Project kick-off: robotic lawn mower for hire

A tool-hire firm wants a small robotic lawn mower that it can hand over the counter for a weekend. Its customers have ordinary gardens, no training and no reason to be gentle. The firm plans for 5,000 units a year.

The customer sets the mower on the grass and starts it. Nothing may be installed in the garden or mapped beforehand: the mower itself must stay on the lawn and turn away from obstacles. One charge must give 3 hours of work and cover 200 m² of lawn. It must climb 20° on grass. The height of cut must be settable by the firm's staff over at least 35 to 40 mm.

One person carries it from shelf to van, so it may weigh 9 kg at most and must fit a space of 450 × 410 × 220 mm with everything that sticks out. It needs two carrying grips, each good for 80 N upward. It will be set down badly: any one wheel must survive 200 N.

Units come back wet and dirty, and are out again the next day. Staff must be able to change the blade or any wheel within 10 minutes with hand tools. The mower must withstand rain and splashing from all sides (IPX4) and work in air of up to 35 °C.

The depots already have chargers. They give 29.4 V and 2.5 A through two spring clips that open to 20 mm. Charging must not require opening the mower.

The mower must meet EN 50636-2-107. In particular, the blade must stand still within 2 s of a stop or a lift, and a 12 mm finger pushed in level from any side must not reach it.

Please come back with a layout, the main calculations and an honest list of what is still open.

# The design

## What a weekend's hire asks of it

Without a map the mower wanders, so it must sweep the lawn several times. A 240 mm cut at 0.28 m/s for 3 h sweeps 0.24 × 0.28 × 10,800 = 726 m², or 3.6 times the lawn. Random passes then leave about e^−3.6 = 3% uncut.

I budget 8 kg. A 20° slope pulls back with 8 × 9.81 × sin 20° = 27 N. Grass drag, taken as a tenth of the load on the wheels, adds 7 N. On wheels of 78.5 mm radius, that is 2.7 N m in all.

## Choices that set the layout

| Choice | Taken | Alternative | Why it loses |
|---|---|---|---|
| Wheels | Four driven, steered by skidding | Two driven and a castor | With 65% of the weight on the driven pair, 20° needs a grip of 0.364 / 0.65 = 0.56; four driven wheels need 0.36 |
| Motors | One a side, belts to both wheels | One per wheel | Two more gearmotors of 0.4 kg bring 8 kg to 8.8, against a limit of 9 |
| Lawn's edge | Capacitive probes that feel grass | Satellite position | Needs a map of each garden |
| Cutter | Rigid four-armed star | Small swinging knives | Every pivot needs a look at each return |
| Cutting height | Hub slides on the motor shaft | Whole motor moves | The motor's seal and leads would have to move too |

## Torque for four wheels

Each side has a 20 W brushed gearmotor: 0.062 N m at 3,070 rpm. Its 40:1 gearbox and a 36:16 belt stage give 90:1, so the wheels turn at 34 rpm, or 0.28 m/s. After losses, about 3.6 N m a side remains.

The controller allows 1.8 N m a side while both pull one way. Those 3.6 N m cover the 2.7 needed. They also stay below the torque that lifts the nose. With the centre of mass estimated at 75 mm ahead of the rear axle line and 94 mm up, that is 8 × 9.81 × cos 20° × 75/94 × 0.0785 = 4.6 N m.

Turning on the spot drags the tyres sideways. At a friction of 0.7, the yaw moment is 0.7 × 78.5 N × 0.084 m = 4.6 N m. Over the 308 mm track, that takes 15 N or 1.2 N m a side; the limit for turning is 4. If one wheel takes all of that, its belt pulls 4 / 0.0286 = 140 N, shared by about seven teeth of the small pulley. The two belts leave the gearbox shaft fore and aft, so most of their pull cancels while both wheels pull alike; with one wheel stuck, the gearbox's output bearing takes more than the 140 N, as the belts pull outside it, which is to be worked out against its rating and tested; the belt cover may have to hold a second bearing.

One aluminium plate a side carries the gearmotor and both axles, which keeps the belt centres independent of the moulded body. Each axle slides 2 mm either way in a slot to tension its own belt.

## A wheel that lands first

Each wheel runs on two 6902 bearings, 40 mm apart. The tyre's middle lies between them, so of 200 N the outer one takes 200 × 35/40 = 175 N, against a static rating of about 2.2 kN. The axle is 15 mm thick. At the inner bearing's shoulder it sees 200 N × 38.5 mm / 330 mm³ = 23 MPa, a tenth of the steel's yield. At the plate the moment is 200 N × 47 mm = 9.4 N m, held by clamping the axle's hexagon against the plate. Across half its 17 mm, that takes 1.1 kN; the M8 nut can give about 6.

## Keeping fingers from the blade

A 75 W motor stands upright in the middle and drives the star directly at 3,300 rpm. Its top is at 161 mm, under a lid at 166 mm. A key carries the torque. The hub slides from 34 to 42 mm of cutting height and is held by a set screw, reached with a long key between the left wheels.

Two combs of 17 teeth guard the front and rear. Their pitch is 12.5 mm and the gaps at the tips are 10.2 mm. They end 4 mm below the lowest blade. At the sides, the belt covers carry skirts with a lip that reaches under the tips.

## Feeling the grass

Six brass electrodes hang from a narrow board in the nose: four in two cups and two in hollow pins. Grass detunes the oscillator beside each. The blade runs only while they feel grass, so lifting the nose or the whole mower also stops it. A hand on either metal handle does the same. A latch outside the processor acts on the stop key, tilt and blade overload.

## Battery, leads and one dry bay

29.4 V is seven lithium cells at 4.2 V. Three in parallel give 6.9 Ah and 25.9 × 6.9 = 179 Wh, enough for 3.2 h at a mean draw of 55 W. The clips go on the two front cap nuts, whose collars are 17 mm across. A diode keeps these dead when the charger is off.

Battery, main board and motors share a gasketed bay. The axle nuts stay outside it, and each gearbox enters through an O-ring. Leads pass the bulkheads in grommets and one sealed socket, and none crosses a moving joint. Plugs differ by kind of lead. The pack's thermistor limits charging to 0 to 45 °C and rests the blade above 55 °C.

## Materials and processes at 5,000 a year

| Pieces | Material | Process and what it asks |
|---|---|---|
| Chassis tub | PP-GF30 | Moulded; 0.6° draft, slides at both sides, front and rear |
| Shell | ASA, for sunlight | Moulded; 3 mm wall |
| Bumpers, belt covers | PP | Moulded |
| Lid | ABS | Moulded |
| Wheel discs, wheel pulleys | PA6-GF30 | Moulded; the pulleys' bearing seats are bored afterwards |
| Tyres | EPDM rubber | Vulcanised onto the discs, over keys |
| Hub caps | TPE | Moulded; barbs strip from the core |
| Handles | Zinc, nickel plated | Die-cast; cored junctions |
| Motor plates, hub rings | Aluminium 5052-H32 | Stamped, then drilled |
| Axles, hub washers | Stainless 303 | Turned; axles' flats milled |
| Cap nuts | Brass C360, chromed | Turned from hexagon |
| Bearing spacers | Aluminium 6061-T6 | Cut from tube, faced |
| Drive pulleys | Sintered steel | Pressed; flange at one end only |
| Blade | Stainless 420 | Stamped, hardened, tempered, ground |
| Blade hub | Steel 11SMnPb30 | Turned, drilled, broached |
| Electrodes | Brass C260 | Stamped; four bent |
| Battery strap | Galvanised DX51D | Stamped and bent |
| Gasket, battery pad | Foam | Die-cut |
| Boards | FR4 | Etched and populated |

Motors, belts, bearings, seals, battery, keypad, switch, connectors and screws are bought.

## Building it and turning it round

Each motor plate is built up on the bench and screwed to the tub. Wheel pulleys and belts go on in the open. The axles are pulled outward until the belts are taut, their nuts are tightened from above, and the belt cover closes the drive. Then come the blade motor, wheels, boards, battery, lid, bumpers and shell, and last the hub and blade.

Four screws release the blade. Five release a wheel, after the cap nut and washer in front or the push-in cap behind. The belt stays on.

## Check against the brief

- No installation: met. Holding the lawn's edge on sparse grass: to be tested.
- Turning away from obstacles: not shown. The bumpers have no switch, and the gearmotors' encoders notice a stop only if the tyres grip: 3.6 / 0.0785 = 46 N asks a friction of 0.58. Wet grass may give less, so the bumpers need a switch.
- 3 h: not shown; 3.2 h at 55 W needs a new pack, and a tenth of fade leaves 2.9 h. It must get cells above 2.3 Ah; the draw in wet grass is to be tested.
- 200 m²: 3.6 sweeps; to be tested.
- 20° slope: the torque suffices; grip on wet grass is to be tested.
- Cutting height: met, 34 to 42 mm for 35 to 40.
- Size: met, 402 × 366 × 199 mm over bumpers, cap nuts and handles, within 450 × 410 × 220.
- Mass: not shown; 8 kg is a budget against 9, so the pieces have to be summed and a mower weighed.
- 80 N a grip: 40 N on each handle screw, and 80 × 200/106/2 = 75 N on each near shell screw if one grip lifts alone; their hold and the shell's flex are to be tested.
- 200 N on a wheel: axle and bearings have ample margin; the moulded wheel, its hub and the tub's bosses are to be tested.
- 10-minute changes: to be tested.
- IPX4: to be tested; the sensor board lies outside the dry bay and must be coated first.
- 35 °C: not shown; the pack may warm by only 20 K before the blade rests, so the closed bay's heat has to be worked out.
- Depot chargers: voltage, opening (17 of 20 mm) and access met; the clips' hold on the short collars is to be tested.
- Blade stop in 2 s: estimated at 1.7 s; to be tested. Not met when only the tail is lifted: the probes stay in the grass, and the tilt sensor must let 20° pass.
- 12 mm finger, level: met, with gaps of about 10 mm.
- The rest of EN 50636-2-107: not met under the combs, where a curled finger reaches the blade; otherwise to be tested.

Weak spots: the combs have no lip, so a finger that curls up under them finds the blade tips 6 mm behind. They must get one that reaches under the tips and unscrews for blade changes; its width has to be found with a test finger, and it may press grass down. Lift detection rests on the grass probes, with no switch at the wheels. The mower must get lift switches that trip the latch when either end is picked up. With the axles clamped and the shell screwed down, nothing moves at a lift that a switch could feel: whether the wheels or the shell get a sprung travel, and how the belts then stay taut, has to be worked out. A rigid blade takes stones harder than swinging knives do. It is therefore tempered to bend rather than break, which an impact test has yet to show, and may blunt sooner. The skirts leave only 26.5 mm of ground clearance. Whether they ground on humps stays open; if so, their lips must rise toward the blade.

The model that follows has neither the combs' lip nor the lift switches yet. Both hold up its release, and so does the blade's impact test, as each keeps the blade from hurting someone.

design.py (build123d, millimetres) builds the pieces and their assembly, and ends with product, the parts list, where each made piece names the folder of its shop programs. Its other words: bodies: what moves as one, the first standing still; joins: how the copies of a body hold; joints: a tree, each at 0 in the pose drawn; holds_by: the pair that keeps a setting, or hand, or load; stops: copies that meet at the end of a range; couples: gears, screws, belts and cables; rolls: how it runs on the floor; cables: drawn only; order: each copy with the way it comes from, and how far; show: about six seconds of the product at work; along: threaded on before the wire is fixed; yearly: how many are made in a year; spec: the ratings, loads, sizes and flows of such a product; drives: what moves each axis. Part 1 of 3:

FILE: design.py
"""The nose points to -x; its left side is -y."""
import functools
import math

from build123d import *


# ---- axes
AXLE_X, AXLE_Z = 84, 78.5
WHEEL_Y = 168.5  # outer face of the wheels
SIDE_Y, BAY_Y = 102.5, 88.5  # the tub's outer faces: where the motor plates seat, and at its sealed bay
BELT_PITCH, BELT_LENGTH, BELT_WIDTH, BELT_BACK, BELT_TOOTH = 5, 305, 9, 1.7, (2.06, 1.49)  # HTD 5M; a tooth's height and radius
DRIVE_TEETH, WHEEL_TEETH, GEARBOX_RATIO = 16, 36, 40
DRIVE_Z = 97  # both belts of a side are taut with the axles in the middle of their slots
CUT_Z, CUT_TRAVEL = 38, 4  # the blade's underside, and its setting each way

# ---- shell
SHELL_WALL = 3
ARCH_X, ARCH_Z, ARCH_R = 83, 80.5, 85.5
WAIST_R = 116  # from an arch's centre to the centre of the waist between the two arches
FENDER_Y, FENDER_HALF, FENDER_BASE, FENDER_RISE, FENDER_FULLNESS = 146, 23.5, 81, 22, 2.2
SADDLE_Y, SADDLE_R, SADDLE_SLOPE, SADDLE_BLEND = 124, 89, 0.3, 23
DOME_BASE, DOME_TOP, DOME_HALF, DOME_DROP, DOME_CAMBER = 29, 188, 116, 45.5, 2.3
NOSE_X, NOSE_SWEEP, NOSE_FULLNESS = 210, 34, (3.4, 1.25)
TAIL_X, TAIL_SWEEP, TAIL_FULLNESS = 192.5, 20, (2.75, 2.75)
RIDGE_HALF, RIDGE_RISE, RIDGE_START, RIDGE_RUN = 34.5, 5.5, 80, 80
SKIN_ROWS = [0, 9, 17, 24, 29, 32, 34.5, 37, 41, 48, 57, 67, 77, 86, 95, 103, 109.5, 115, 119, 122, 124, 126, 128.5, 132, 136.5, 141, 146, 151, 156, 160, 163.5, 166.5, 168.5, 169.4]
WAIST_STATIONS = [0, 4.5, 9, 14, 21, 29, 39, 49, 60, 72]
HEM = [(0, 65), (33, 65), (88, 88), (120, 98)]  # y, z of the shell's lower edge, behind the front bumper
OVAL_X, OVAL_Z, OVAL_TILT, OVAL_SIZE = 74.5, 180.2, 10.5, (32, 19.5)
STOP_KEY_SIZE, KEYPAD_THICKNESS, SMALL_KEY_X = (12.5, 10), 0.8, 21
LAMPS, LAMP_D = [(-19, -9.5), (19, -9.5), (19, 9.5)], 2.4  # on, pause and battery
TAIL_SLOT_X, TAIL_SLOT, TAIL_SOCKET_X, OVAL_FLOOR = 13.5, (5.5, 16), 29.5, 2.5  # the slot passes the keypad's plug
FORKS, FORK_SIZE, FORK_PITCH = [(104, 155.5), (50, 168)], (6, 1.7, 9), 3  # y and lower edge of the forks that pinch the handles' leads
POSTS, POST_Z = [(x, y) for x in (-139, 146) for y in (-53, 53)], 127

# ---- handles
HANDLE_Y, FOOT_X, FOOT_Z, FOOT_D = 147, 78.5, 180, 22
BOW_TOP, BOW_R, BOW_WIDTH, BOW_DEPTH = 199, 263, 13, 5.5
SPIGOT_D, SPIGOT_LENGTH, SOCKET_FLOOR = 8.4, 9, 2.5

# ---- bumpers: rows (x, y, z0, z1) of the inner face, in runs from crease to crease
BUMPER_WALL, BUMPER_DRAFT, BUMPER_CREST, BUMPER_TAB, BUMPER_TAB_WIDTH = 4, 0.8, 3.1, 3, 16
WRAP = [(x, y, 76.5, 103) for x, y in ((170.5, 121), (175, 125.3), (180.5, 130.2), (184, 137.5), (185.2, 146), (184, 155), (180.5, 162), (176.2, 166.3), (171.3, 168.8), (166.5, 170))]
CHIN = [(206.2, 0, 40, 69), (205.2, 16.5, 40, 69.2), (202, 32.5, 40, 70.7)]
END_LEAN = {WRAP[-1][1]: (-0.02, 0.005)}  # by y: how far forward and outward a section runs for each millimetre down
CHIN_LEAN = {y: way for (_, y, *_), way in zip(CHIN, ((0.06, 0), (0.08, -0.14), (0.145, -0.28)))}
CHEEK = [(193, 50.5, 51, 77.5), (188, 60.5, 54.8, 81.2), (182.7, 70.5, 57.5, 85), (177.6, 79.5, 59.5, 89), (173.3, 88, 61.5, 93), (170.5, 96, 64, 96.2), (169, 104.5, 67, 99), (169.2, 113, 71.3, 101.3), WRAP[0]]
FRONT_BUMPER = [CHIN, [CHIN[-1], CHEEK[0]], CHEEK, WRAP]
REAR_WRAP = [(x, y, 83, 104.5) for x, y, *_ in WRAP]
REAR_BUMPER = [[(x, y, *REAR_WRAP[0][2:]) for x, y in ((186, 0), (185.3, 23), (181.7, 50.5), (177, 70.5), (172.7, 88), (170.3, 104.5))] + REAR_WRAP[:1], REAR_WRAP]  # between the fenders
FRONT_SEAM, REAR_SEAM = [(0, 61), (23, 61), (83, 80.5)], [(0, 87)]  # y, z of the line on which the tabs lie
FRONT_TABS, REAR_TABS = [(-184, 12, 61), (-147.5, 92.5, 80.5)], [(167.5, 20, 87), (153.5, 92.5, 87)]  # screws at +-y

# ---- tub, lid and what they hold
FLOOR_Z, FLOOR, RIM_Z, BAY_X = 52, 3, 125, 121
TUB_PLAN = [(-191.5, 27), (-148, SIDE_Y), (155, SIDE_Y), (174, 68)]
TUB_DRAFT, SIDE_WALL, BULKHEAD, LOW_WALL = 0.6, 3.4, 3.9, 3  # walls at the floor
CUP_AT, CUP_D, CUP_Z = (-166.5, 30), 28, 38
PROBE_AT, PROBE_D, PROBE_Z = (-156, 73.5), 9, 36
GUARD_R, COMB_R, GUARD_Z, GUARD_ROOT = 126, 141, CUT_Z - CUT_TRAVEL - 4, 2.8  # the combs reach 4 under the lowest blade
GUARD_PITCH, GUARD_TEETH = 12.5, 17  # from side to side, with gaps that no 12 mm finger passes
KEY_WAY, KEY_SLOT = (8, 1.2), (5, 12.5)  # a straight key reaches the height set screw from between the wheels, under the floor and through the skirt
WING_X, WING_Z, GUSSET = 118.6, 86.5, (32, 45)  # the bulkheads' ends beside the bay, and the gussets inside its side walls
DRAINS, CUP_DRAIN = [(x, y) for x in (-131, 131) for y in (-88, 88)], 3  # of the two open bays and of the probes' cups
DAIS_Z, DAIS_R, SEAL_SIZE, SEAL_GRIP, SEAL_LEDGE = 71, 30, (12, 19, 5), 0.3, 1.5
SEAL_Z = DAIS_Z - 2 - SEAL_SIZE[2]
SCREW_PILOT, SCREW_BOSS = 2.75, 7.2  # for tapping screws of 3.5
LARGE_HOLE, LARGE_PILOT, LARGE_BOSS = 4.7, 3.3, 8.8  # for tapping screws of 4.2
PILOT_DEPTH = 12.5
LID_SCREWS, LID_LUG = [(x, s * (BAY_Y + 6.5)) for x in (-105, 105) for s in (-1, 1)], 12
LID_WALL, LID_EAR, LID_TOP, GASKET_WIDTH, GASKET_THICKNESS, GASKET_SQUEEZE = 2.5, 4.4, 166, 5, 3, 1.1
KERB_HEIGHT, KERB_INSET, KERB_DRAFT, KERB_KNEE_R, KERB_FOOT_R = 20, 4, 2, 5, 1.5  # the lid's upright wall, close to the gasket, keeps its flange from bowing between the screws
LID_CROWN, LID_CORNER_R = (46, 42), 24  # half length and half width of the lid's flat top
LID_HOLE, VENT_X, VENT_HOLE, VENT_SIZE = 4.3, -30, 9, (19, 0.3)  # the vent's membrane passes air and the buzzer's sound, but no spray
GROMMET_WIDTH, GROMMET_HEIGHT, GROMMET_SQUEEZE, GROMMET_WAY = 16, 12, 0.5, 3.5
POWER_LEAD, CHARGE_LEAD, SIGNAL_LEAD, SHELL_LEAD, CHARGE_WAY = 3, 2, 3.6, 4.5, 5  # one core of 1.3 or 0.5 mm2, and six or ten thin ones in a jacket
SWITCH_Z, SWITCH_BODY = 68, (19, 12.7, 15)  # in the tail's wall, under the bumper
SHELL_SOCKET_AT, SHELL_SOCKET_D, SHELL_SOCKET_TAIL, SHELL_PLUG_ELBOW = (32, 100), 12, 11, (19.5, 24)  # M12 connector in the front bulkhead
BATTERY_X, BATTERY_SIZE, PAD_THICKNESS, PAD_SQUEEZE, PAD_CORNER = 76, (68, 132, 58), 3, 0.9, 3
CRADLE_PLAY, BATTERY_SOCKET, PLUG_DEPTH = 0.6, (53, 28), 7.8
STRAP_Y, STRAP_Z, STRAP_WIDTH, STRAP_SHEET, STRAP_BEND, STRAP_END, STRAP_CORNER, STRAP_HOLE = 78, 68, 24, 1.9, 2, 84, 3, 4.2
BOARD_Z, BOARD_THICKNESS, BOARD_HOLE = 68, 1.6, 3.8
MAIN_BOARD_X, MAIN_BOARD_SIZE = -76, (160, 76)
MAIN_BOARD_SCREWS = [(u, v) for u in (-74, 0, 74) for v in (-32, 32)]
# Each kind of lead has a connector that fits no other: the plug's size, and the socket's ways, pitch and holes in the board
CONNECTORS = {"Battery": ((8.4, 3.5, 12), (2, 5, 1.8)), "Power": ((7.9, 6.4, 13), (2, 3.96, 1.7)), "Charger": ((5.6, 4.1, 8), (2, 2.5, 1)), "Thermistor": ((4.2, 2.9, 6.9), (2, 2, 0.75)),
              "Signal": ((14.8, 4.1, 8), (6, 2.5, 0.95)), "Sensor": ((12.2, 2.9, 6.9), (6, 2, 0.75)), "Keypad": ((20.2, 2.9, 6.9), (10, 2, 0.75)), "Tail": ((13.5, 3.5, 10), None)}
BOARD_SOCKETS = {"battery": ("Battery", (-60, -29)), "blade": ("Power", (-13, -29)), "charger": ("Charger", (-60, 29)), "thermistor": ("Thermistor", (10, -32.5)),
                 "left drive": ("Signal", (27, -30)), "right drive": ("Signal", (56, -30)), "sensors": ("Sensor", (15, 30)), "keypad": ("Keypad", (52, 30))}
PLUG_SEAT, PLUG_GRIP = 2, 0.06
SENSOR_BOARD_PLAN, SENSOR_BOARD_X = [(-176, 40), (-158.5, 77.5), (-148.5, 77.5)], -162
SENSOR_BOARD_SCREWS, SENSOR_SOCKET = [(-158, -53), (-158, 53)], (-154, 0)
ELECTRODE_SPREAD, ELECTRODE_LIFT = 10.4, 0.3  # from a cup's middle to its two electrodes' legs, and from its floor to their feet
CUP_ELECTRODES = [(CUP_AT[0], s * CUP_AT[1] + e * ELECTRODE_SPREAD, -e) for s in (-1, 1) for e in (-1, 1)]  # x, y, and the way along y that the foot points
ELECTRODES = [(x, y) for x, y, _ in CUP_ELECTRODES] + [(PROBE_AT[0], s * PROBE_AT[1]) for s in (-1, 1)]
ELECTRODE_WIDTH, ELECTRODE_SHEET, ELECTRODE_BEND, ELECTRODE_TAIL, ELECTRODE_HOLE = 4, 0.76, 0.8, (1.6, 3.5), 2
ELECTRODE_FOOT = [(7, 2.4), (11, 8.8)]  # half widths, and distances from the leg's back
CUP_FLOOR = 2
CUP_LEG, PROBE_LEG = (BOARD_Z - z - CUP_FLOOR - ELECTRODE_LIFT for z in (CUP_Z, PROBE_Z))

# ---- wheels; depths run inward from the outer face
RIM_R, RIM_DEPTH, RIM_HOLES, RIM_HOLE_D, RIM_HOLE_R = 68, 28, 24, 3.2, 60
DISH_R, DISH_DEPTH, BOSS_R, BOSS_DEPTH = 54.2, 7.6, 27, 1.6
TYRE_WIDTH, TYRE_R, LUG_R, LUG_LENGTH, LUGS, LUG_PHASE = 29, 70.3, AXLE_Z, 17.5, 18, 2.5
RIM_KEYS, RIM_KEY_SIZE = 12, (14, 4, 0.9)
RING_D, RING_BORE, RING_SHEET, RING_SEAT, RING_SCREWS, RING_SCREW_R, RING_PILOT, RING_HOLE, RING_SINK = 50, 29, 2.28, 3.7, 5, 20, 2.3, 3.2, 6
BEARING_BORE, BEARING_D, BEARING_WIDTH, BEARING_GRIP, LIP_D = 15, 28, 7, 0.09, 21  # 6902
OUTER_BEARING, INNER_BEARING = 6, 46  # depths of their outer faces
DISC_BACK, PILOT_R, PILOT_END, DISC_RIBS = 6.4, 27.5, 29, 10  # the disc seats on the pulley's face, and its pilot ring goes over the pulley's neck
NECK_R, NECK_PLAY, WEB_DEPTH, SLEEVE_R, DRUM_R = 25.2, 0.1, 9.4, 16.5, 23.4
DOG_D, DOG_LENGTH, RING_SCREW_LENGTH, RING_HOLE_DEPTH = 5.6, 2, 16, 20.6  # five dogs round the screws carry the torque
SPACER_RIBS, SPACER_PLAY, BEARING_FLOAT = 6, 0.2, 0.4
FRONT_WHEEL_TURN, REAR_WHEEL_TURN = 248, 38
AXLE_FLATS, AXLE_COLLAR, AXLE_SHOULDER_D, AXLE_SEAT_D, AXLE_TAIL, AXLE_NOSE = 17, 6.5, 16.6, 14.98, 17, 13
AXLE_NECK_D, AXLE_NECK_FLATS, AXLE_NECK, AXLE_SLIDE = 12, 9, 3.2, 2  # each axle slides either way in its slot to slacken or tension its own belt
AXLE_STUD, STUD_PITCH, THREAD_RUNOUT = 8, 1.25, 3  # M8
REAR_THREAD, REAR_PITCH, REAR_THREAD_DEPTH, REAR_DRILL, REAR_DRILL_DEPTH = 10, 1.5, 19, 8.5, 23  # M10
SPACER_D, SPACER_BORE, SPACER_LENGTH = 19, 16, INNER_BEARING - OUTER_BEARING - BEARING_WIDTH
HUB_WASHER_D, HUB_WASHER_BORE, HUB_WASHER_NECK, HUB_WASHER_HEIGHT, HUB_WASHER_RIM = 27, 8.5, 18, 4.3, 1.5
CAP_FLATS, CAP_HEX, CAP_COLLAR_D, CAP_COLLAR, CAP_DOME_R = 19, 5.5, 17, 8.2, 6.5
CAP_THREAD, CAP_DRILL, CAP_DRILL_DEPTH = 10.5, 6.8, 12.5

# ---- drives
PLATE_SHEET, PLATE_BORE, PLATE_HOLE, PLATE_SINK = 4.76, 16.2, 3.4, 6.8
PLATE_HALF = [(54, 54, 8), (77.5, 44, 20), (102, 44, 20), (125, 64, 10), (125, 121, 5)]  # x, z and corner radius
PLATE_SLOT = (AXLE_NECK_D + 2 * AXLE_SLIDE + 0.2, AXLE_NECK_FLATS + 0.2, 2.4)
PLATE_SCREWS = [(s * x, z) for x, z in ((AXLE_X, 61), (116, 106)) for s in (-1, 1)]
PLATE_Y, STAND_OFF = SIDE_Y + PLATE_SHEET, SIDE_Y - BAY_Y
AXLE_SHOULDER = WHEEL_Y - PLATE_Y - INNER_BEARING - BEARING_WIDTH
AXLE_END = WHEEL_Y - PLATE_Y - OUTER_BEARING - 0.3
GEARBOX_D, GEARBOX_SCREW_R, GEARMOTOR_LENGTH = 37, 14, 75
O_RING_CORD, O_RING_GROOVE, COLLAR_D = 2, (1.6, 2.7), 45  # the O-ring is squeezed a fifth between the gearbox and the tub's collar
SHAFT_D, SHAFT_FLAT = 8, 3  # the flat's distance from the axis
PULLEY_START, PULLEY_FLANGE, PULLEY_FACE, PULLEY_FLANGE_D = 5.3, 1.5, 10, 30
PULLEY_LENGTH = PULLEY_FLANGE + PULLEY_FACE
TRACK_DEPTH, TRACK_WIDTH = WHEEL_Y - SIDE_Y - PULLEY_START - PULLEY_LENGTH - PULLEY_FLANGE / 2, PULLEY_FACE + PULLEY_FLANGE / 2  # a wheel pulley's two tracks meet between the belts
PITCH_LINE, GROOVE_DEPTH, GROOVE_R, GROOVE_FLANK, TIP_R, TOOTH_DRAFT = 0.57, 2.2, 1.6, 6, 0.43, 0.55  # HTD 5M
DRIVE_R, DRIVEN_R = (teeth * BELT_PITCH / (2 * math.pi) - PITCH_LINE for teeth in (DRIVE_TEETH, WHEEL_TEETH))
BELT_SPAN, BELT_SLOPE = math.hypot(AXLE_X, DRIVE_Z - AXLE_Z), math.degrees(math.atan2(DRIVE_Z - AXLE_Z, AXLE_X))
LOWER_RUN = math.radians(BELT_SLOPE) + math.asin((DRIVEN_R - DRIVE_R) / BELT_SPAN)  # the slope of a belt's lower run
COVER_DEPTH, COVER_WALL, COVER_PLAY, COVER_LOW, COVER_HOLE_R, COVER_DRAIN = 30.2, 2, 2.5, 54, 27, (4, 1.5)
COVER_R, COVER_TOP = DRIVEN_R + BELT_BACK + COVER_PLAY + COVER_WALL, DRIVE_Z + PULLEY_FLANGE_D / 2 + COVER_PLAY + COVER_WALL
COVER_SCREWS, COVER_WELL_D, COVER_SEAT, COVER_COLLAR = [(-32, 90), (32, 90)], 9.6, 2.5, (PILOT_R + 1.3, 1.6, 7)  # the collar laps the wheel's pilot ring
SKIRT_WALL, SKIRT_HALF, LIP_R, LIP_Z = 2.4, 68.5, 116, 26.5  # the guard beside the blade, and its lip under the tips

# ---- cutting unit
BLADE_R, BLADE_ARMS, BLADE_SHEET, BLADE_ROOT, BLADE_TIP, BLADE_FILLET = 120, 4, 1.9, 24, 12, 15  # root and tip are half widths
BLADE_BORE, BLADE_HOLE, BEVEL_FROM, BEVEL_ANGLE, BLADE_TURN = 18.1, 4.5, 65, 25, 45
BLADE_SCREWS = [(r, angle + half) for half in (0, 180) for r, angle in ((16.5, 0), (14.5, 80))]
SPINDLE_D, SPINDLE_PLAY, SPINDLE_FLAT, SPINDLE_KEY, SPINDLE_KEY_Z, KEY_SEAT, KEY_GRIP, KEYWAY_DEPTH = 10, 0.03, 4.5, (3, 14), 50, 1.8, 0.02, 1.4  # parallel key DIN 6885
HUB_D, HUB_FLANGE_D, HUB_FLANGE, HUB_HEIGHT, HUB_SPIGOT_D, HUB_SPIGOT = 20, 42, 4.1, 17, 18, 2.5
HUB_POCKET_D, HUB_POCKET, HUB_SCREW_Z = 13.6, 3, 6.8
BLADE_MOTOR_D, BLADE_MOTOR_LENGTH, BLADE_MOTOR_PILOT, BLADE_MOTOR_SCREW_R = 52, 90, 22, 19
HUB_Z = CUT_Z + BLADE_SHEET
SHAFT_SHOULDER_Z, SHAFT_END_Z = HUB_Z + HUB_HEIGHT + CUT_TRAVEL, HUB_Z + HUB_POCKET - CUT_TRAVEL

UP, DOWN = (Align.CENTER, Align.CENTER, Align.MIN), (Align.CENTER, Align.CENTER, Align.MAX)
FLIP, FAR = Rot(180, 0, 0), 300


# ---------------------------------------------------------------- sketches and forms that several pieces use
def lean(height, degrees=TUB_DRAFT):
    return height * math.tan(math.radians(degrees))


def outline(points, plane=Plane.XZ):
    """A closed sketch through points (u, v), or (u, v, radius) for a rounded corner."""
    with BuildSketch() as sketch:
        Polygon(*[p[:2] for p in points], align=None)
        for u, v, radius in (p for p in points if len(p) == 3):
            fillet(sketch.vertices().sort_by_distance((u, v, 0))[0], radius)
    return plane * sketch.sketch


def turned(points):
    """The solid of a half section (radius, z) about z."""
    with BuildPart() as part:
        revolve(outline(points), Axis.Z)
    return part.part


def both_sides(half):
    """Rows (y, z) that run out from the middle, continued level to each side."""
    rows = [*half[1:], (FAR, half[-1][1])]
    return [(-y, z) for y, z in rows[::-1]] + rows


def under(line, x0, x1):
    """All that lies under a line (y, z) of the front view, from x0 to x1."""
    with BuildPart() as part:
        extrude(outline([*both_sides(line), (FAR, -FAR), (-FAR, -FAR)], Plane.YZ.offset(x0)), x1 - x0, dir=(1, 0, 0))
    return part.part


def level(line, y):
    for (y0, z0), (y1, z1) in zip(line, line[1:]):
        if abs(y) <= y1:
            return z0 + (z1 - z0) * (abs(y) - y0) / (y1 - y0)
    return line[-1][1]


def boss(height, outside=SCREW_BOSS, pilot=SCREW_PILOT, depth=PILOT_DEPTH):
    """A screw boss whose seat is at z = 0 and whose root is at -height."""
    depth = min(height, depth)
    wall = [(outside / 2 + lean(height), -height), (outside / 2, 0), (pilot / 2 + 0.3, 0), (pilot / 2, -0.6), (pilot / 2 - lean(depth, 0.55), -depth)]
    return turned(wall + [(0, -depth), (0, -height)] if depth < height else wall)


def pin(diameter, length, draft=TUB_DRAFT):
    """A round core or peg from z = 0 up, which narrows toward its tip."""
    return turned([(0, 0), (diameter / 2, 0), (diameter / 2 - lean(length, draft), length), (0, length)])


def flat_shaft(diameter, flat):
    with BuildSketch() as sketch:
        Circle(diameter / 2)
        with Locations((flat + diameter / 2, 0)):
            Rectangle(diameter, diameter, mode=Mode.SUBTRACT)
    return sketch.sketch


def side(sign, x, z, y=SIDE_Y):
    """The place on the left (-1) or right (+1) side whose z points outward and whose y points up."""
    return Location(Plane((x, sign * y, z), x_dir=(-sign, 0, 0), z_dir=(0, sign, 0)))


# ---------------------------------------------------------------- shell
def blend(a, b, width):
    """The higher of two surfaces, with a fillet where they cross."""
    return max(a, b) + max(width - abs(a - b), 0) ** 2 / (4 * width)


def fender_radius(y):
    across = min(abs(y - FENDER_Y) / FENDER_HALF, 1)
    crown = FENDER_BASE + FENDER_RISE * (1 - across ** FENDER_FULLNESS) ** (1 / FENDER_FULLNESS) - 3 * max(abs(y - FENDER_Y) - FENDER_HALF, 0)
    return blend(crown, SADDLE_R - SADDLE_SLOPE * (SADDLE_Y - y), 4) if y < FENDER_Y else crown


def fender_reach(x, y):
    """Two arcs about the arches' centres, and the waist that joins them."""
    radius = max(fender_radius(y), WAIST_R / 2 - 10)
    waist = WAIST_R - radius
    if abs(x) > ARCH_X * waist / WAIST_R:
        return math.sqrt(radius ** 2 - (ARCH_X - abs(x)) ** 2)
    return math.sqrt(WAIST_R ** 2 - ARCH_X ** 2) - math.sqrt(waist ** 2 - x ** 2)


def dome_reach(x0, angle, y):
    """The dome, whose nose and tail are swept back toward the sides, with the ridge down its nose."""
    out = (min(y, SADDLE_Y) / DOME_HALF) ** DOME_CAMBER
    near, far = 0, FAR / 2
    while far - near > 0.001:
        reach = (near + far) / 2
        x, z = x0 + reach * math.cos(angle), ARCH_Z + reach * math.sin(angle)
        length, (m, n) = (NOSE_X - NOSE_SWEEP * out, NOSE_FULLNESS) if x < 0 else (TAIL_X - TAIL_SWEEP * out, TAIL_FULLNESS)
        inside = (abs(x) / length) ** m + (max(z - DOME_BASE, 0) / (DOME_TOP - DOME_DROP * out - DOME_BASE)) ** n < 1
        near, far = (reach, far) if inside else (near, reach)
    fade = min(max((-x - RIDGE_START) / RIDGE_RUN, 0), 1)
    return reach + blend(RIDGE_RISE * (1 - (y / RIDGE_HALF) ** 2), 0, 1) * fade * fade * (3 - 2 * fade) - 2 * max(y - SADDLE_Y, 0)


@functools.cache
def skin_reach(x0, angle, y):
    """How far the skin lies from the line between the arches' centres: straight up along that line, and fanning out at its ends."""
    return blend(dome_reach(x0, angle, abs(y)), fender_reach(x0, abs(y)), SADDLE_BLEND)


def skin_section(y, wall):
    """The side outline at y, closed below; with a wall, that of the room inside."""
    fan = [math.radians(90 + 7.5 * k) for k in range(16 if wall else 15)]
    stations = [(-ARCH_X, a) for a in fan[::-1]] + [(x, math.pi / 2) for x in sorted({s * x for x in WAIST_STATIONS for s in (-1, 1)})] + [(ARCH_X, math.pi - a) for a in fan[:-1]]
    run = [x0 + FENDER_BASE * 1.25 * (math.pi / 2 - angle) for x0, angle in stations]
    reach = [skin_reach(*s, y) for s in stations]
    if wall:
        rises = [(reach[min(k + 1, len(run) - 1)] - reach[max(k - 1, 0)]) / (run[min(k + 1, len(run) - 1)] - run[max(k - 1, 0)]) for k in range(len(run))]
        ball = [math.radians(a) for a in range(-84, 85, 12)]
        reach = [min(skin_reach(*s, round(y + wall * math.sin(a), 2)) - wall * math.cos(a) * math.hypot(1, rise) for a in ball) for s, rise in zip(stations, rises)]
    points = [Vector(x0 + r * math.cos(angle), y, ARCH_Z + r * math.sin(angle)) for (x0, angle), r in zip(stations, reach)]
    return Wire([Edge.make_spline(points, parameters=run), Edge.make_line(points[-1], points[0])])


@functools.cache
def skin(wall=0):
    rows = [y - wall * max(y - FENDER_Y, 0) / FENDER_HALF + wall * max(1 - abs(y - SADDLE_Y) / 20, 0) * 0.8 for y in SKIN_ROWS]
    sections = [skin_section(y, wall) for y in rows]
    past_middle = [w.moved(Pos(0, -2 * y, 0)) for w, y in zip(sections[4:0:-1], rows[4:0:-1])]
    half = Solid.make_loft(past_middle + sections).split(Plane.ZX)
    return half + half.mirror(Plane.ZX)


@functools.cache
def below_shell():
    """All that lies under the shell's hem and inside its wheel arches."""
    waist_z = ARCH_Z + math.sqrt(WAIST_R ** 2 - ARCH_X ** 2)
    with BuildSketch(Plane.XZ) as arches:
        with Locations((-ARCH_X, ARCH_Z), (ARCH_X, ARCH_Z)):
            Circle(ARCH_R)
        Polygon((-ARCH_X, ARCH_Z), (ARCH_X, ARCH_Z), (0, waist_z), align=None)
        with Locations((0, waist_z)):
            Circle(WAIST_R - ARCH_R, mode=Mode.SUBTRACT)
    with BuildPart() as part:
        add(under(HEM, -FAR, -ARCH_X))
        add(under(HEM[-1:], -ARCH_X, FAR))
        for sign in (-1, 1):
            extrude(Pos(0, sign * (FENDER_Y + 9), 0) * arches.sketch, FAR - FENDER_Y - 9, dir=(0, sign, 0))
    return part.part


OVALS = [Pos(sign * OVAL_X, 0, OVAL_Z) * Rot(0, sign * OVAL_TILT, 0) for sign in (-1, 1)]
FEET = [(x, y, FOOT_Z) for x in (-FOOT_X, FOOT_X) for y in (-HANDLE_Y, HANDLE_Y)]


def oval(z0, z1, grow0, grow1):
    with BuildPart() as part:
        for z, grow in ((z0, grow0), (z1, grow1)):
            with BuildSketch(Plane.XY.offset(z)):
                Ellipse(OVAL_SIZE[0] + grow, OVAL_SIZE[1] + grow)
        loft()
    return part.part


@functools.cache
def shell_outside():
    """The outer body, with its two oval recesses and the four seats and sockets of the handles."""
    socket = turned([(0, -SPIGOT_LENGTH), (SPIGOT_D / 2, -SPIGOT_LENGTH), (SPIGOT_D / 2 + 0.2, 0), (FOOT_D / 2 + 0.3, 0), (FOOT_D / 2 + 0.8, 6), (0, 6)])
    with BuildPart() as part:
        add(skin())
        with Locations(*OVALS):
            add(oval(0, 7, 0.3, 2.3), mode=Mode.SUBTRACT)
        with Locations(*FEET):
            add(socket, mode=Mode.SUBTRACT)
    return part.part


@functools.cache
def shell_inside():
    """The room inside, which leaves the backing of the recesses, the handles' sockets, the four posts and the leads' forks."""
    floor = -SPIGOT_LENGTH - SOCKET_FLOOR
    backing = turned([(0, floor), (6.4, floor), (6.7, -2.5), (FOOT_D / 2 + 1, -2.5), (FOOT_D / 2 + 5, 2), (0, 2)])
    post = turned([(LARGE_PILOT / 2 + 0.3, 0), (LARGE_BOSS / 2 - 0.2, 0), (LARGE_BOSS / 2 - 0.2 + lean(25), 25), (LARGE_PILOT / 2 - lean(25, 0.55), 25), (LARGE_PILOT / 2, 0.6)])
    with BuildPart() as part:
        add(skin(SHELL_WALL))
        with Locations(*OVALS):
            add(oval(-OVAL_FLOOR, 3, 1.5, 8), mode=Mode.SUBTRACT)
        with Locations(*FEET):
            add(backing, mode=Mode.SUBTRACT)
        with Locations(*[(x, y, POST_Z) for x, y in POSTS]):
            add(post, mode=Mode.SUBTRACT)
        length, root, height = FORK_SIZE
        with Locations(*[(x - FOOT_X, s * y, z) for y, z in FORKS for s in (-1, 1) for x in (-FORK_PITCH / 2, FORK_PITCH / 2)]):
            add(rib(0, -length / 2, 0, length / 2, height, 0, root), mode=Mode.SUBTRACT)
    return part.part


def shell_holes():
    """Screw holes under the handles, and the way for the keypad's lead."""
    with BuildPart() as part:
        with Locations(*[(x, y, z - SPIGOT_LENGTH) for x, y, z in FEET]):
            Cylinder(LARGE_HOLE / 2, SOCKET_FLOOR + 1, align=DOWN)
        with BuildSketch(Plane(OVALS[0])) as mouth:
            with Locations((-TAIL_SLOT_X, 0)):
                Rectangle(*TAIL_SLOT)
        extrude(amount=4, dir=(0, 0, -1))
    return part.part


@functools.cache
def make_shell():
    with BuildPart() as part:
        add(shell_outside())
        add(below_shell(), mode=Mode.SUBTRACT)
        add(shell_inside(), mode=Mode.SUBTRACT)
        add(shell_holes(), mode=Mode.SUBTRACT)
    return part.part


def make_keypad():
    with BuildPart() as part:
        with BuildSketch():
            Ellipse(*OVAL_SIZE)
        extrude(amount=KEYPAD_THICKNESS)
        with Locations((-SMALL_KEY_X, 0, KEYPAD_THICKNESS), (SMALL_KEY_X, 0, KEYPAD_THICKNESS)):
            Cone(4.5, 3.5, 0.4, align=UP)
        with Locations(*[(x, y, KEYPAD_THICKNESS) for x, y in LAMPS]):
            Cone(LAMP_D / 2, LAMP_D / 2 - 0.3, 0.2, align=UP)
    return part.part


def make_stop_key():
    with BuildPart() as part:
        for z, shrink in ((0, 0), (0.8, 1.5)):
            with BuildSketch(Plane.XY.offset(z)):
                Ellipse(STOP_KEY_SIZE[0] - shrink, STOP_KEY_SIZE[1] - shrink)
        loft()
    return part.part


# ---------------------------------------------------------------- handle; z = 0 is the seat of its feet
BOW_CENTRE = BOW_TOP - FOOT_Z - BOW_R


def make_handle():
    half, crown = BOW_WIDTH / 2, BOW_TOP - FOOT_Z
    with BuildSketch(Plane.YZ) as section:
        with BuildLine():
            EllipticalCenterArc((0, crown - 4), half, 4, start_angle=4, arc_size=172)
            top = edges()[0]
            Polyline(top @ 1, (-half - 0.9, -10), (half + 0.9, -10), top @ 0)
        make_face()
    axis = Axis((0, 0, BOW_CENTRE), (0, 1, 0))
    foot = turned([(0, 0), (FOOT_D / 2, 0), (FOOT_D / 2 - 0.1, 2.9, 1.5), (4, 4), (0, 4)])
    with BuildPart() as opening:  # under the bow, from foot to foot
        with BuildSketch(Plane.XZ):
            with Locations((0, BOW_CENTRE)):
                Circle(BOW_R - BOW_DEPTH)
            Rectangle(2 * FOOT_X, 2 * crown, mode=Mode.INTERSECT)
        extrude(amount=BOW_WIDTH, both=True)
        with Locations((-FOOT_X, 0, -1), (FOOT_X, 0, -1)):
            Cone(FOOT_D / 2 + 0.05, FOOT_D / 2 + 0.4, 10, align=UP, mode=Mode.SUBTRACT)
    with BuildPart() as part:
        revolve(section.sketch.rotate(axis, -24), axis, 48)
        Box(2 * FOOT_X + FOOT_D - 5, FAR, FAR, align=UP, mode=Mode.INTERSECT)
        add(opening.part, mode=Mode.SUBTRACT)
        with Locations((-FOOT_X, 0, 0), (FOOT_X, 0, 0)):
            add(foot)
            Cone(SPIGOT_D / 2 - 0.2, SPIGOT_D / 2, SPIGOT_LENGTH, align=DOWN)
        with Locations((-FOOT_X, 0, -SPIGOT_LENGTH), (FOOT_X, 0, -SPIGOT_LENGTH)):
            add(pin(3.7, 11.2, 1), mode=Mode.SUBTRACT)
        with BuildSketch():  # cores out the two junctions from below
            with Locations((7 - FOOT_X, 0), (FOOT_X - 7, 0)):
                SlotOverall(9, 4, rotation=90)
        extrude(amount=5, taper=3, mode=Mode.SUBTRACT)
    return part.part


# ---------------------------------------------------------------- bumpers
def bumper_plan(runs, sign):
    """The runs of both sides, and each row's place and outward way in the plan. sign: -1 at the nose, +1 at the tail."""
    flip = lambda run: [(x, -y, z0, z1) for x, y, z0, z1 in run[::-1]]
    runs = [flip(r) for r in runs[:0:-1]] + [flip(runs[0])[:-1] + runs[0]] + runs[1:]
    rows = [runs[0][0]] + [row for run in runs for row in run[1:]]
    plan = [Vector(sign * x, y, 0) for x, y, *_ in rows]
    normals = [Vector((b - a).Y, -(b - a).X, 0).normalized() * sign for a, b in zip(plan, plan[1:])]
    return runs, {row: (at, (a + b) / (1 + a.dot(b))) for row, at, a, b in zip(rows, plan, normals[:1] + normals, normals + normals[-1:])}


def bumper(runs, sign, seam, tabs, leans):
    """A band with a round top, lofted from crease to crease, and its four tabs."""
    runs, plan = bumper_plan(runs, sign)
    rows, sections = list(plan), {}
    for row, (at, out) in plan.items():
        _, y, z0, z1 = row
        mid, crest, (forward, outward) = level(seam, y), z1 - BUMPER_CREST / 2, leans.get(abs(y), (0, 0))
        down = Vector(sign * forward, outward if y > 0 else -outward, -1)
        low, top = lean(mid - z0, BUMPER_DRAFT), BUMPER_WALL - lean(crest - mid, BUMPER_DRAFT)
        corners = ((BUMPER_WALL - BUMPER_CREST, crest), (0, mid), (low, z0), (BUMPER_WALL + low, z0), (top, crest), ((top + BUMPER_WALL - BUMPER_CREST) / 2, z1 - 0.25))
        p = [at + Vector(0, 0, mid) + out * u + down * (mid - z) for u, z in corners]
        sections[row] = Wire([*(Edge.make_line(u, v) for u, v in zip(p[:4], p[1:5])), Edge.make_three_point_arc(p[4], p[5], p[0])])
    face = [(y, x) for x, y, *_ in rows[len(rows) // 2:] if y <= SADDLE_Y]
    with BuildPart() as part:
        for run in runs:
            add(Solid.make_loft([sections[row] for row in run]))
        for x, y, z in [(x, s * y, z) for x, y, z in tabs for s in (-1, 1)]:
            y0, y1 = y - BUMPER_TAB_WIDTH / 2, y + BUMPER_TAB_WIDTH / 2
            root = [(sign * (level(face, v) + BUMPER_WALL / 2), v) for v in (y0, y1)]
            extrude(outline([*root, (x - sign * 7, y1, 5), (x - sign * 7, y0, 5)], Plane.XY.offset(z - BUMPER_TAB / 2)), BUMPER_TAB, dir=(0, 0, 1))
            with Locations((x, y, z)):
                Cylinder(LARGE_HOLE / 2, 2 * BUMPER_TAB, mode=Mode.SUBTRACT)
    return part.part


def make_front_bumper():
    return bumper(FRONT_BUMPER, -1, FRONT_SEAM, FRONT_TABS, CHIN_LEAN | END_LEAN)


def make_rear_bumper():
    return bumper(REAR_BUMPER, 1, REAR_SEAM, REAR_TABS, END_LEAN)


# ---------------------------------------------------------------- chassis tub
FLOOR_TOP = FLOOR_Z + FLOOR
FRONT_WALL_TOP, REAR_WALL_TOP = ([(y, z - BUMPER_TAB / 2) for y, z in seam] for seam in (FRONT_SEAM, REAR_SEAM))
TAB_SCREWS = [(x, s * y, z - BUMPER_TAB / 2) for x, y, z in FRONT_TABS + REAR_TABS for s in (-1, 1)]
CUPS, PROBES = ([(x, s * y) for s in (-1, 1)] for x, y in (CUP_AT, PROBE_AT))
BOARD_SCREWS = [(MAIN_BOARD_X - v, u) for u, v in MAIN_BOARD_SCREWS] + SENSOR_BOARD_SCREWS
COLUMN_CORE_D, WELL_D = 4.4, 10.4


def side_wall(z):
    """The side wall's thickness at a height: its outer face is upright, its inner one drafted."""
    return SIDE_WALL - lean(z - FLOOR_TOP)


def tub_plan(z, inset, side_inset):
    """The tub's outline at a height, drawn in by inset at the nose and tail and by side_inset at the sides."""
    (x0, y0), (x1, y1), (x2, y2), (x3, y3) = TUB_PLAN
    slant0, slant1 = (x1 - x0) / (y1 - y0), (x3 - x2) / (y2 - y3)
    in0, in1 = inset * math.hypot(1, slant0), inset * math.hypot(1, slant1)
    half = [(x0 + inset, y0 - (in0 - inset) / slant0), (x1 + in0 - side_inset * slant0, y1 - side_inset), (x2 - in1 + side_inset * slant1, y2 - side_inset), (x3 - inset, y3 - (in1 - inset) / slant1)]
    return outline(half + [(x, -y) for x, y in half[::-1]], Plane.XY.offset(z))


def rib(x0, y0, x1, y1, z0, z1, root=2.2):
    """A drafted rib between two points of the plan, from its root at z0 to its edge at z1."""
    with BuildPart() as part:
        with BuildSketch(Plane(((x0 + x1) / 2, (y0 + y1) / 2, z0), x_dir=(x1 - x0, y1 - y0, 0), z_dir=(0, 0, z1 - z0))):
            Rectangle(math.hypot(x1 - x0, y1 - y0), root)
        extrude(amount=abs(z1 - z0), taper=TUB_DRAFT)
    return part.part


def side_recess():
    """The room beside the bay's wall, over the floor's edge and the bulkheads' ends, for the axles' nuts; z = 0 is the wall's outer face."""
    half = [(WING_X, FLOOR_TOP - 0.3), (WING_X, WING_Z), (BAY_X + 9, WING_Z), (BAY_X + 9, RIM_Z + 5)]
    with BuildPart() as part:
        extrude(outline(half + [(-x, z) for x, z in half[::-1]], Plane.XY.offset(STAND_OFF)), -STAND_OFF, taper=TUB_DRAFT)
    return part.part


def side_bosses():
    """What stands out of the bay's wall: the gearmotor's collar, the motor plate's bosses with their ribs, and the lid's lugs."""
    with BuildPart() as part:
        with Locations((0, DRIVE_Z, 0)):
            add(pin(COLLAR_D + 2 * lean(STAND_OFF), STAND_OFF))
        for x, z in PLATE_SCREWS + COVER_SCREWS:
            seat, upper = STAND_OFF - 0.5, z > DRIVE_Z
            add(Pos(x, z, STAND_OFF) * boss(STAND_OFF, LARGE_BOSS, LARGE_PILOT))
            add(rib(x, z - LARGE_BOSS / 2 + 1, x, WING_Z + 8 if upper else FLOOR_TOP - 1, 0, STAND_OFF / 2 if upper else seat, 2.4))
        for x, z in COVER_SCREWS:
            add(rib(x, z + LARGE_BOSS / 2 - 1, x, RIM_Z - 8, 0, STAND_OFF, 2.4))
        for x, y in LID_SCREWS[1::2]:
            plan = [(x - 4.2, 0), (x + 4.2, 0), (x + 3.9, y - BAY_Y + 3.9, 3), (x - 3.9, y - BAY_Y + 3.9, 3)]
            extrude(outline([(u, -v, *r) for u, v, *r in plan], Plane((0, RIM_Z, 0), x_dir=(1, 0, 0), z_dir=(0, 1, 0))), LID_LUG, dir=(0, -1, 0))
            extrude(outline([(RIM_Z - LID_LUG, 0), (RIM_Z - LID_LUG + 0.5, 12), (RIM_Z - LID_LUG - 0.5, 12)], Plane.YZ.offset(x)), 5, both=True, mode=Mode.SUBTRACT)
    return part.part


def side_hole():
    """The one hole in the bay's side wall: the gearmotor's, with the seat of its O-ring."""
    r, (width, depth) = GEARBOX_D / 2, O_RING_GROOVE
    seat = [(r + 0.25, STAND_OFF - depth), (r + width, STAND_OFF - depth), (r + width, STAND_OFF - 0.6), (r + width + 0.35, STAND_OFF)]
    return Pos(0, DRIVE_Z, 0) * turned([(0, -SIDE_WALL), (r + 0.1, -SIDE_WALL), *seat, (0, STAND_OFF)])


SWITCH_AT = Location(Plane((TUB_PLAN[-1][0] + lean(SWITCH_Z - FLOOR_Z), 0, SWITCH_Z), x_dir=(0, 1, 0), z_dir=(1, 0, -lean(1))))
SHELL_SOCKET = Location(Plane((-BAY_X - lean(RIM_Z - SHELL_SOCKET_AT[1]), *SHELL_SOCKET_AT), x_dir=(0, -1, 0), z_dir=(-1, 0, lean(1))))


def end_holes(reach):
    """The holes of the shell's socket in the front bulkhead and of the main switch in the tail, carried outward by reach."""
    (y, z), (width, height, _) = SHELL_SOCKET_AT, SWITCH_BODY
    return [Pos(BULKHEAD - BAY_X, y, z) * Rot(0, -90, 0) * Cylinder(SHELL_SOCKET_D / 2 + 0.1, BULKHEAD + reach, align=UP, mode=Mode.PRIVATE),
            Pos(TUB_PLAN[-1][0] - LOW_WALL, 0, SWITCH_Z) * Rot(0, 90, 0) * Box(height + 0.2, width + 0.1, LOW_WALL + reach, align=UP, mode=Mode.PRIVATE)]


def tub_hollows():
    """What is open from below: the blade motor's dais, the key's way, the four wells of the shell's screws and the cores of the bumpers' columns."""
    seal_r, seal_z = SEAL_SIZE[1] / 2, SEAL_Z - SEAL_LEDGE
    with BuildPart() as part:
        add(turned([(0, FLOOR_Z), (DAIS_R + 3, FLOOR_Z), (DAIS_R - 2, DAIS_Z - FLOOR, 1), (seal_r + 3, DAIS_Z - FLOOR), (seal_r + 2.8, seal_z), (0, seal_z)]))
        width, depth = KEY_WAY
        extrude(outline([(-width / 2, FLOOR_Z), (width / 2, FLOOR_Z), (width / 2 - depth, FLOOR_Z + depth), (depth - width / 2, FLOOR_Z + depth)]), SIDE_Y, both=True)
        with Locations(*[(x, y, FLOOR_Z) for x, y in POSTS]):
            add(pin(WELL_D + 1.2, POST_Z - FLOOR - FLOOR_Z))
        for x, y, z in TAB_SCREWS:
            if z - PILOT_DEPTH > FLOOR_TOP + 2:
                with Locations((x, y, FLOOR_Z)):
                    add(pin(COLUMN_CORE_D + 0.4, z - PILOT_DEPTH - 2 - FLOOR_Z))
    return part.part


def tub_cups():
    """The room of the grass probes, inside the cups and pins that hang from the floor, and the hole that drains each."""
    with BuildPart() as part:
        for places, diameter, z in ((CUPS, CUP_D, CUP_Z), (PROBES, PROBE_D, PROBE_Z)):
            with Locations(*[(x, y, z + CUP_FLOOR) for x, y in places]):
                Cone(diameter / 2 - 2.1, diameter / 2 - 1.8, FLOOR_TOP - z - CUP_FLOOR, align=UP)
                Cylinder(CUP_DRAIN / 2, CUP_FLOOR, align=DOWN)
    return part.part

def make_chassis_tub():
    height, seal_r = RIM_Z - FLOOR_Z, (SEAL_SIZE[1] - SEAL_GRIP) / 2
    length, width, _ = BATTERY_SIZE
    with BuildPart() as part:
        loft([tub_plan(FLOOR_Z, 0, 0), tub_plan(RIM_Z, -lean(height), 0)], ruled=True)
        loft([tub_plan(FLOOR_TOP, LOW_WALL, SIDE_WALL), tub_plan(RIM_Z, LOW_WALL - lean(height), side_wall(RIM_Z))], ruled=True, mode=Mode.SUBTRACT)
        for sign, top in ((-1, FRONT_WALL_TOP), (1, REAR_WALL_TOP)):
            foot, head = sign * (BAY_X + lean(RIM_Z - FLOOR_TOP)), sign * BAY_X
            wall = [(foot, FLOOR_TOP), (head, RIM_Z), (head - sign * (BULKHEAD - 2 * lean(RIM_Z - FLOOR_TOP)), RIM_Z), (foot - sign * BULKHEAD, FLOOR_TOP)]
            extrude(outline(wall), SIDE_Y - 1, both=True)
            beyond = extrude(outline([wall[0], wall[1], (sign * FAR, RIM_Z), (sign * FAR, FLOOR_TOP)]), FAR / 2, both=True, mode=Mode.PRIVATE)
            add(beyond - under(top, -FAR - 1, FAR + 1), mode=Mode.SUBTRACT)
            notch = [(-GROMMET_WIDTH / 2, RIM_Z), (0.4 - GROMMET_WIDTH / 2, RIM_Z - GROMMET_HEIGHT), (GROMMET_WIDTH / 2 - 0.4, RIM_Z - GROMMET_HEIGHT), (GROMMET_WIDTH / 2, RIM_Z)]
            extrude(outline(notch, Plane.YZ.offset(head)), 6, both=True, mode=Mode.SUBTRACT)
            for y in (GUARD_PITCH * (k - GUARD_TEETH // 2) for k in range(GUARD_TEETH)):  # the combs ahead of the blade and behind it
                add(rib(sign * math.sqrt(GUARD_R ** 2 - y ** 2), y, sign * math.sqrt(COMB_R ** 2 - y ** 2), y, FLOOR_Z, GUARD_Z, GUARD_ROOT))
        for sign in (-1, 1):  # the bay's side walls, and their gussets in line with the ribs outside
            wall = [(BAY_Y - SIDE_WALL, FLOOR_TOP), (BAY_Y - side_wall(RIM_Z), RIM_Z), (BAY_Y + 1, RIM_Z), (BAY_Y + 1, FLOOR_TOP)]
            extrude(outline([(sign * y, z) for y, z in wall], Plane.YZ), BAY_X - 1, both=True)
            add(side(sign, 0, 0, BAY_Y) * side_recess(), mode=Mode.SUBTRACT)
            inner, (run, rise) = BAY_Y - SIDE_WALL + 1, GUSSET
            slope = extrude(outline([(sign * (inner - run), FLOOR_TOP), (sign * (inner - run), FLOOR_TOP + 3), (sign * inner, FLOOR_TOP + rise), (sign * inner, FLOOR_TOP)], Plane.YZ), BAY_X, both=True, mode=Mode.PRIVATE)
            for x, _ in COVER_SCREWS:
                add(rib(x, sign * (inner - run + 1), x, sign * (inner + 1), FLOOR_TOP, FLOOR_TOP + rise, 2.6) & slope)
        # blade motor's dais, with the seats of its pilot and of the shaft seal
        add(turned([(0, FLOOR_TOP), (DAIS_R + 5.2, FLOOR_TOP), (DAIS_R, DAIS_Z, 2), (0, DAIS_Z)]))
        with Locations(*[(x, y, FLOOR_TOP) for x, y in POSTS]):
            add(turned([(0, 0), (WELL_D / 2 + 3, 0), (WELL_D / 2 + 2.2, POST_Z + 2 - FLOOR_TOP), (LARGE_BOSS / 2 + 0.8, POST_Z + 2 - FLOOR_TOP), (LARGE_BOSS / 2 + 0.1, POST_Z - FLOOR_TOP), (0, POST_Z - FLOOR_TOP)]))
        for places, diameter, z in ((CUPS, CUP_D, CUP_Z), (PROBES, PROBE_D, PROBE_Z)):
            with Locations(*places):
                add(turned([(0, z), (diameter / 2 - 0.1, z, 1), (diameter / 2 + 0.15, FLOOR_Z), (0, FLOOR_Z)]))
        for x, y, z in TAB_SCREWS:
            with Locations((x, y, z)):
                add(boss(z - FLOOR_TOP, LARGE_BOSS, LARGE_PILOT))
            if abs(y) > BAY_Y:  # a web ties each corner's column to the side wall
                add(rib(x, y + math.copysign(LARGE_BOSS / 2 - 1, y), x, math.copysign(SIDE_Y - 2, y), FLOOR_TOP, z - 2, 2.6))
            if z - PILOT_DEPTH < FLOOR_TOP:  # the chin's two bosses go on under the floor
                add(Pos(x, y, FLOOR_Z) * FLIP * pin(LARGE_BOSS - 1, FLOOR_Z - z + PILOT_DEPTH + 2))
                add(Pos(x, y, FLOOR_TOP) * FLIP * pin(LARGE_PILOT - 2 * lean(z - FLOOR_TOP, 0.55), FLOOR_TOP - z + PILOT_DEPTH, 0.55), mode=Mode.SUBTRACT)
        with Locations(*[(x, y, BOARD_Z) for x, y in BOARD_SCREWS], *[(BATTERY_X, s * STRAP_Y, STRAP_Z) for s in (-1, 1)]):
            add(boss(BOARD_Z - FLOOR_TOP))
        for s in (-1, 1):  # the battery's cradle, and ribs across the floor
            x, y = BATTERY_X + s * (length / 2 + 1.1 + CRADLE_PLAY), s * (width / 2 + 1.1 + CRADLE_PLAY)
            add(rib(x, -width / 2 + 8, x, width / 2 - 8, FLOOR_TOP, FLOOR_TOP + 10))
            add(rib(BATTERY_X - length / 2 + 6, y, BATTERY_X + length / 2 - 6, y, FLOOR_TOP, FLOOR_TOP + 10))
            add(rib(0, s * (DAIS_R + 3), 0, s * (BAY_Y - 2), FLOOR_TOP, FLOOR_TOP + 7))
        with Locations(side(-1, 0, 0, BAY_Y), side(1, 0, 0, BAY_Y)):
            add(side_bosses())
            add(side_hole(), mode=Mode.SUBTRACT)
        add(tub_hollows(), mode=Mode.SUBTRACT)
        add(tub_cups(), mode=Mode.SUBTRACT)
        add(turned([(0, DAIS_Z), (BLADE_MOTOR_PILOT / 2 + 0.1, DAIS_Z), (BLADE_MOTOR_PILOT / 2 + 0.1, DAIS_Z - 2), (seal_r + 0.4, DAIS_Z - 2), (seal_r, DAIS_Z - 2.7), (seal_r, SEAL_Z),
                    (seal_r - SEAL_LEDGE, SEAL_Z), (seal_r - SEAL_LEDGE, FLOOR_Z), (0, FLOOR_Z)]), mode=Mode.SUBTRACT)
        with Locations((0, 0, DAIS_Z)):
            with PolarLocations(BLADE_MOTOR_SCREW_R, 4, 45):
                Hole(2.25, FLOOR + 1)
        with Locations(*[(x, y, POST_Z) for x, y in POSTS]):
            Hole(LARGE_HOLE / 2, FLOOR + 1)
        with Locations(*[Pos(x, y, RIM_Z) * FLIP for x, y in LID_SCREWS]):
            add(pin(SCREW_PILOT, LID_LUG - 2, 0.55), mode=Mode.SUBTRACT)
        with BuildSketch(Plane.XY.offset(RIM_Z)):  # cores out each lug between the wall and its screw
            with Locations(*[(x, math.copysign(BAY_Y + 1.6, y)) for x, y in LID_SCREWS]):
                RectangleRounded(4.8, 3.8, 0.8)
        extrude(amount=2 - LID_LUG, taper=1, mode=Mode.SUBTRACT)
        add(end_holes(1), mode=Mode.SUBTRACT)
        with Locations(*[(x, y, FLOOR_TOP) for x, y in DRAINS]):
            Hole(2.5, FLOOR)
    return part.part


# ---------------------------------------------------------------- lid and gasket; z = 0 is the tub's rim
GASKET_SIZE = (2 * BAY_X + 2.4, 2 * BAY_Y + 2.4)
GASKET_SEAT = GASKET_THICKNESS - GASKET_SQUEEZE
LID_FLANGE_Z = GASKET_SEAT + LID_WALL


def lid_dome(wall):
    """An upright kerb under a sloping roof, from the flange up."""
    knee_z = LID_FLANGE_Z + KERB_HEIGHT - wall * 0.8
    with BuildPart() as part:
        for z in (LID_FLANGE_Z - wall, knee_z):
            inset = KERB_INSET + wall + lean(z - LID_FLANGE_Z, KERB_DRAFT)
            with BuildSketch(Plane.XY.offset(z)):
                RectangleRounded(2 * (BAY_X - inset), 2 * (BAY_Y - inset), LID_CORNER_R + KERB_INSET - inset)
        with BuildSketch(Plane.XY.offset(LID_TOP - RIM_Z - wall)):
            RectangleRounded(*(2 * half - wall * 0.6 for half in LID_CROWN), LID_CORNER_R)
        loft(ruled=True)
        fillet(part.edges().filter_by_position(Axis.Z, knee_z - 0.1, knee_z + 0.1), KERB_KNEE_R - wall)
    return part.part


def make_lid():
    length, width = GASKET_SIZE
    with BuildPart() as part:
        with BuildSketch():
            RectangleRounded(length + 4.8, width + 4.8, 3)
        extrude(amount=LID_FLANGE_Z, taper=1)
        with Locations(*LID_SCREWS):
            add(pin(12, LID_EAR, 1))
        add(lid_dome(0))
        fillet(part.faces().filter_by(Plane.XY).filter_by_position(Axis.Z, LID_FLANGE_Z - 0.1, LID_FLANGE_Z + 0.1)[0].inner_wires()[0].edges(), KERB_FOOT_R)
        with BuildSketch():
            RectangleRounded(length + 0.6, width + 0.6, 1)
        extrude(amount=GASKET_SEAT, taper=2, mode=Mode.SUBTRACT)
        add(lid_dome(LID_WALL), mode=Mode.SUBTRACT)
        for s in (-1, 1):  # lips that stand inside the tub's sides
            y = s * (width / 2 - GASKET_WIDTH - 1.3)
            add(rib(-BAY_X + 6, y, BAY_X - 6, y, GASKET_SEAT, -4, 2))
        with Locations(*[(x, y, LID_EAR) for x, y in LID_SCREWS]):
            Hole(LID_HOLE / 2, LID_EAR)
        with Locations((VENT_X, 0, LID_TOP - RIM_Z)):
            Hole(VENT_HOLE / 2, LID_WALL)
    return part.part


def make_vent():
    with BuildPart() as part:
        Cylinder(VENT_SIZE[0] / 2, VENT_SIZE[1], align=UP)
    return part.part


def make_lid_gasket():
    length, width = GASKET_SIZE
    with BuildPart() as part:
        with BuildSketch():
            RectangleRounded(length, width, 1)
            RectangleRounded(length - 2 * GASKET_WIDTH, width - 2 * GASKET_WIDTH, 1, mode=Mode.SUBTRACT)
        extrude(amount=GASKET_THICKNESS)
    return part.part


# ---------------------------------------------------------------- wheel; z points outward, z = 0 is the outer face
SEAT_R = (BEARING_D - BEARING_GRIP) / 2
OUTER_SEAT = (-DISC_BACK, -OUTER_BEARING - BEARING_WIDTH)  # mouth and floor
INNER_SEAT = (-INNER_BEARING - BEARING_WIDTH - 1, BEARING_FLOAT - INNER_BEARING)
PULLEY_END, SPACER_RIB_Z = -TRACK_DEPTH - TRACK_WIDTH, OUTER_SEAT[1] - 0.8
RIM_TREAD = [(RIM_R - 0.2, -0.6), (RIM_R, -TYRE_WIDTH / 2), (RIM_R - 0.2, 1 - RIM_DEPTH), (RIM_R - 0.9, -RIM_DEPTH)]  # the face that the tyre is vulcanised on
PEG_TURN = 180 / RING_SCREWS


def neck_radius(depth):
    return NECK_R + lean(depth - DISC_BACK)


def make_wheel_disc():
    face = [(LIP_D / 2, -RING_SEAT), (RING_D / 2 + 0.15, -RING_SEAT), (RING_D / 2 + 0.25, -BOSS_DEPTH), (BOSS_R, -BOSS_DEPTH, 1.2), (BOSS_R + 1.2, -4.2, 1), (DISH_R - 4.8, -DISH_DEPTH, 6), (DISH_R, 0, 1.5), (RIM_R - 0.7, 0)]
    back = [(RIM_R - 2.3, -RIM_DEPTH), (RIM_R - 2.9, -3, 1), (DISH_R + 1.6, -3, 1), (DISH_R - 3.2, -DISH_DEPTH - 3.3, 9), (PILOT_R + 0.25, -7, 0.8), (PILOT_R, -PILOT_END)]
    mouth = neck_radius(PILOT_END) + NECK_PLAY
    hub = [(mouth + 0.6, -PILOT_END), (mouth, 1 - PILOT_END), (NECK_R + NECK_PLAY, -DISC_BACK, 0.4), (SEAT_R + 0.6, -DISC_BACK), (SEAT_R + 0.3, 0.2 - OUTER_BEARING), (LIP_D / 2, 0.2 - OUTER_BEARING)]
    with BuildPart() as gusset:
        add(rib(PILOT_R - 1, 0, DISH_R - 5, 0, -6.8, 7 - PILOT_END, 1.8))
        extrude(outline([(PILOT_R - 1, -6.8), (PILOT_R + 2, -6.8), (DISH_R - 6, -9), (DISH_R - 6, -11.5), (PILOT_R - 1, 7.5 - PILOT_END)]), 2, both=True, mode=Mode.INTERSECT)
    with BuildPart() as part:
        revolve(outline(face + RIM_TREAD + back + hub), Axis.Z)
        with PolarLocations(0, DISC_RIBS):
            add(gusset.part)
        with Locations((0, 0, -DISC_BACK)):
            with PolarLocations(RING_SCREW_R, RING_SCREWS):
                Cone(DOG_D / 2 - 0.1, DOG_D / 2, DOG_LENGTH, align=DOWN)
        with Locations((0, 0, -RING_SEAT)):
            with PolarLocations(RING_SCREW_R, RING_SCREWS):
                CounterSinkHole(RING_HOLE / 2, RING_SINK / 2, counter_sink_angle=90)
            with PolarLocations(RING_SCREW_R, RING_SCREWS, PEG_TURN):
                Hole(RING_PILOT / 2)
        with Locations((0, 0, -TYRE_WIDTH / 2)):
            with PolarLocations(RIM_R, RIM_KEYS):
                Box(2 * RIM_KEY_SIZE[2], *RIM_KEY_SIZE[:2])
        with PolarLocations(RIM_HOLE_R, RIM_HOLES):
            Hole(RIM_HOLE_D / 2, 3.5)
    return part.part


def tyre_lug():
    """One lug of the outer row: a thin blade across the tread, with a hook at its inner end."""
    with BuildPart() as part:
        extrude(outline([(-1.4, 0), (1.4, 0), (1.4, -LUG_LENGTH), (-5.5, -LUG_LENGTH), (-5.5, 3.5 - LUG_LENGTH), (-1.4, 5 - LUG_LENGTH)], Plane.YZ.offset(RIM_R + 1)), 11, dir=(1, 0, 0))
        revolve(outline([(RIM_R + 1, 0), (TYRE_R, 0), (LUG_R - 2.5, -1.2), (LUG_R, -9, 20), (LUG_R, -LUG_LENGTH), (RIM_R + 1, -LUG_LENGTH)]), Axis.Z, mode=Mode.INTERSECT)
        extrude(outline([(TYRE_R, 1.4), (LUG_R + 1, 0.8), (LUG_R + 1, 2)], Plane.XY), -20, dir=(0, 0, 1), mode=Mode.SUBTRACT)
    return part.part
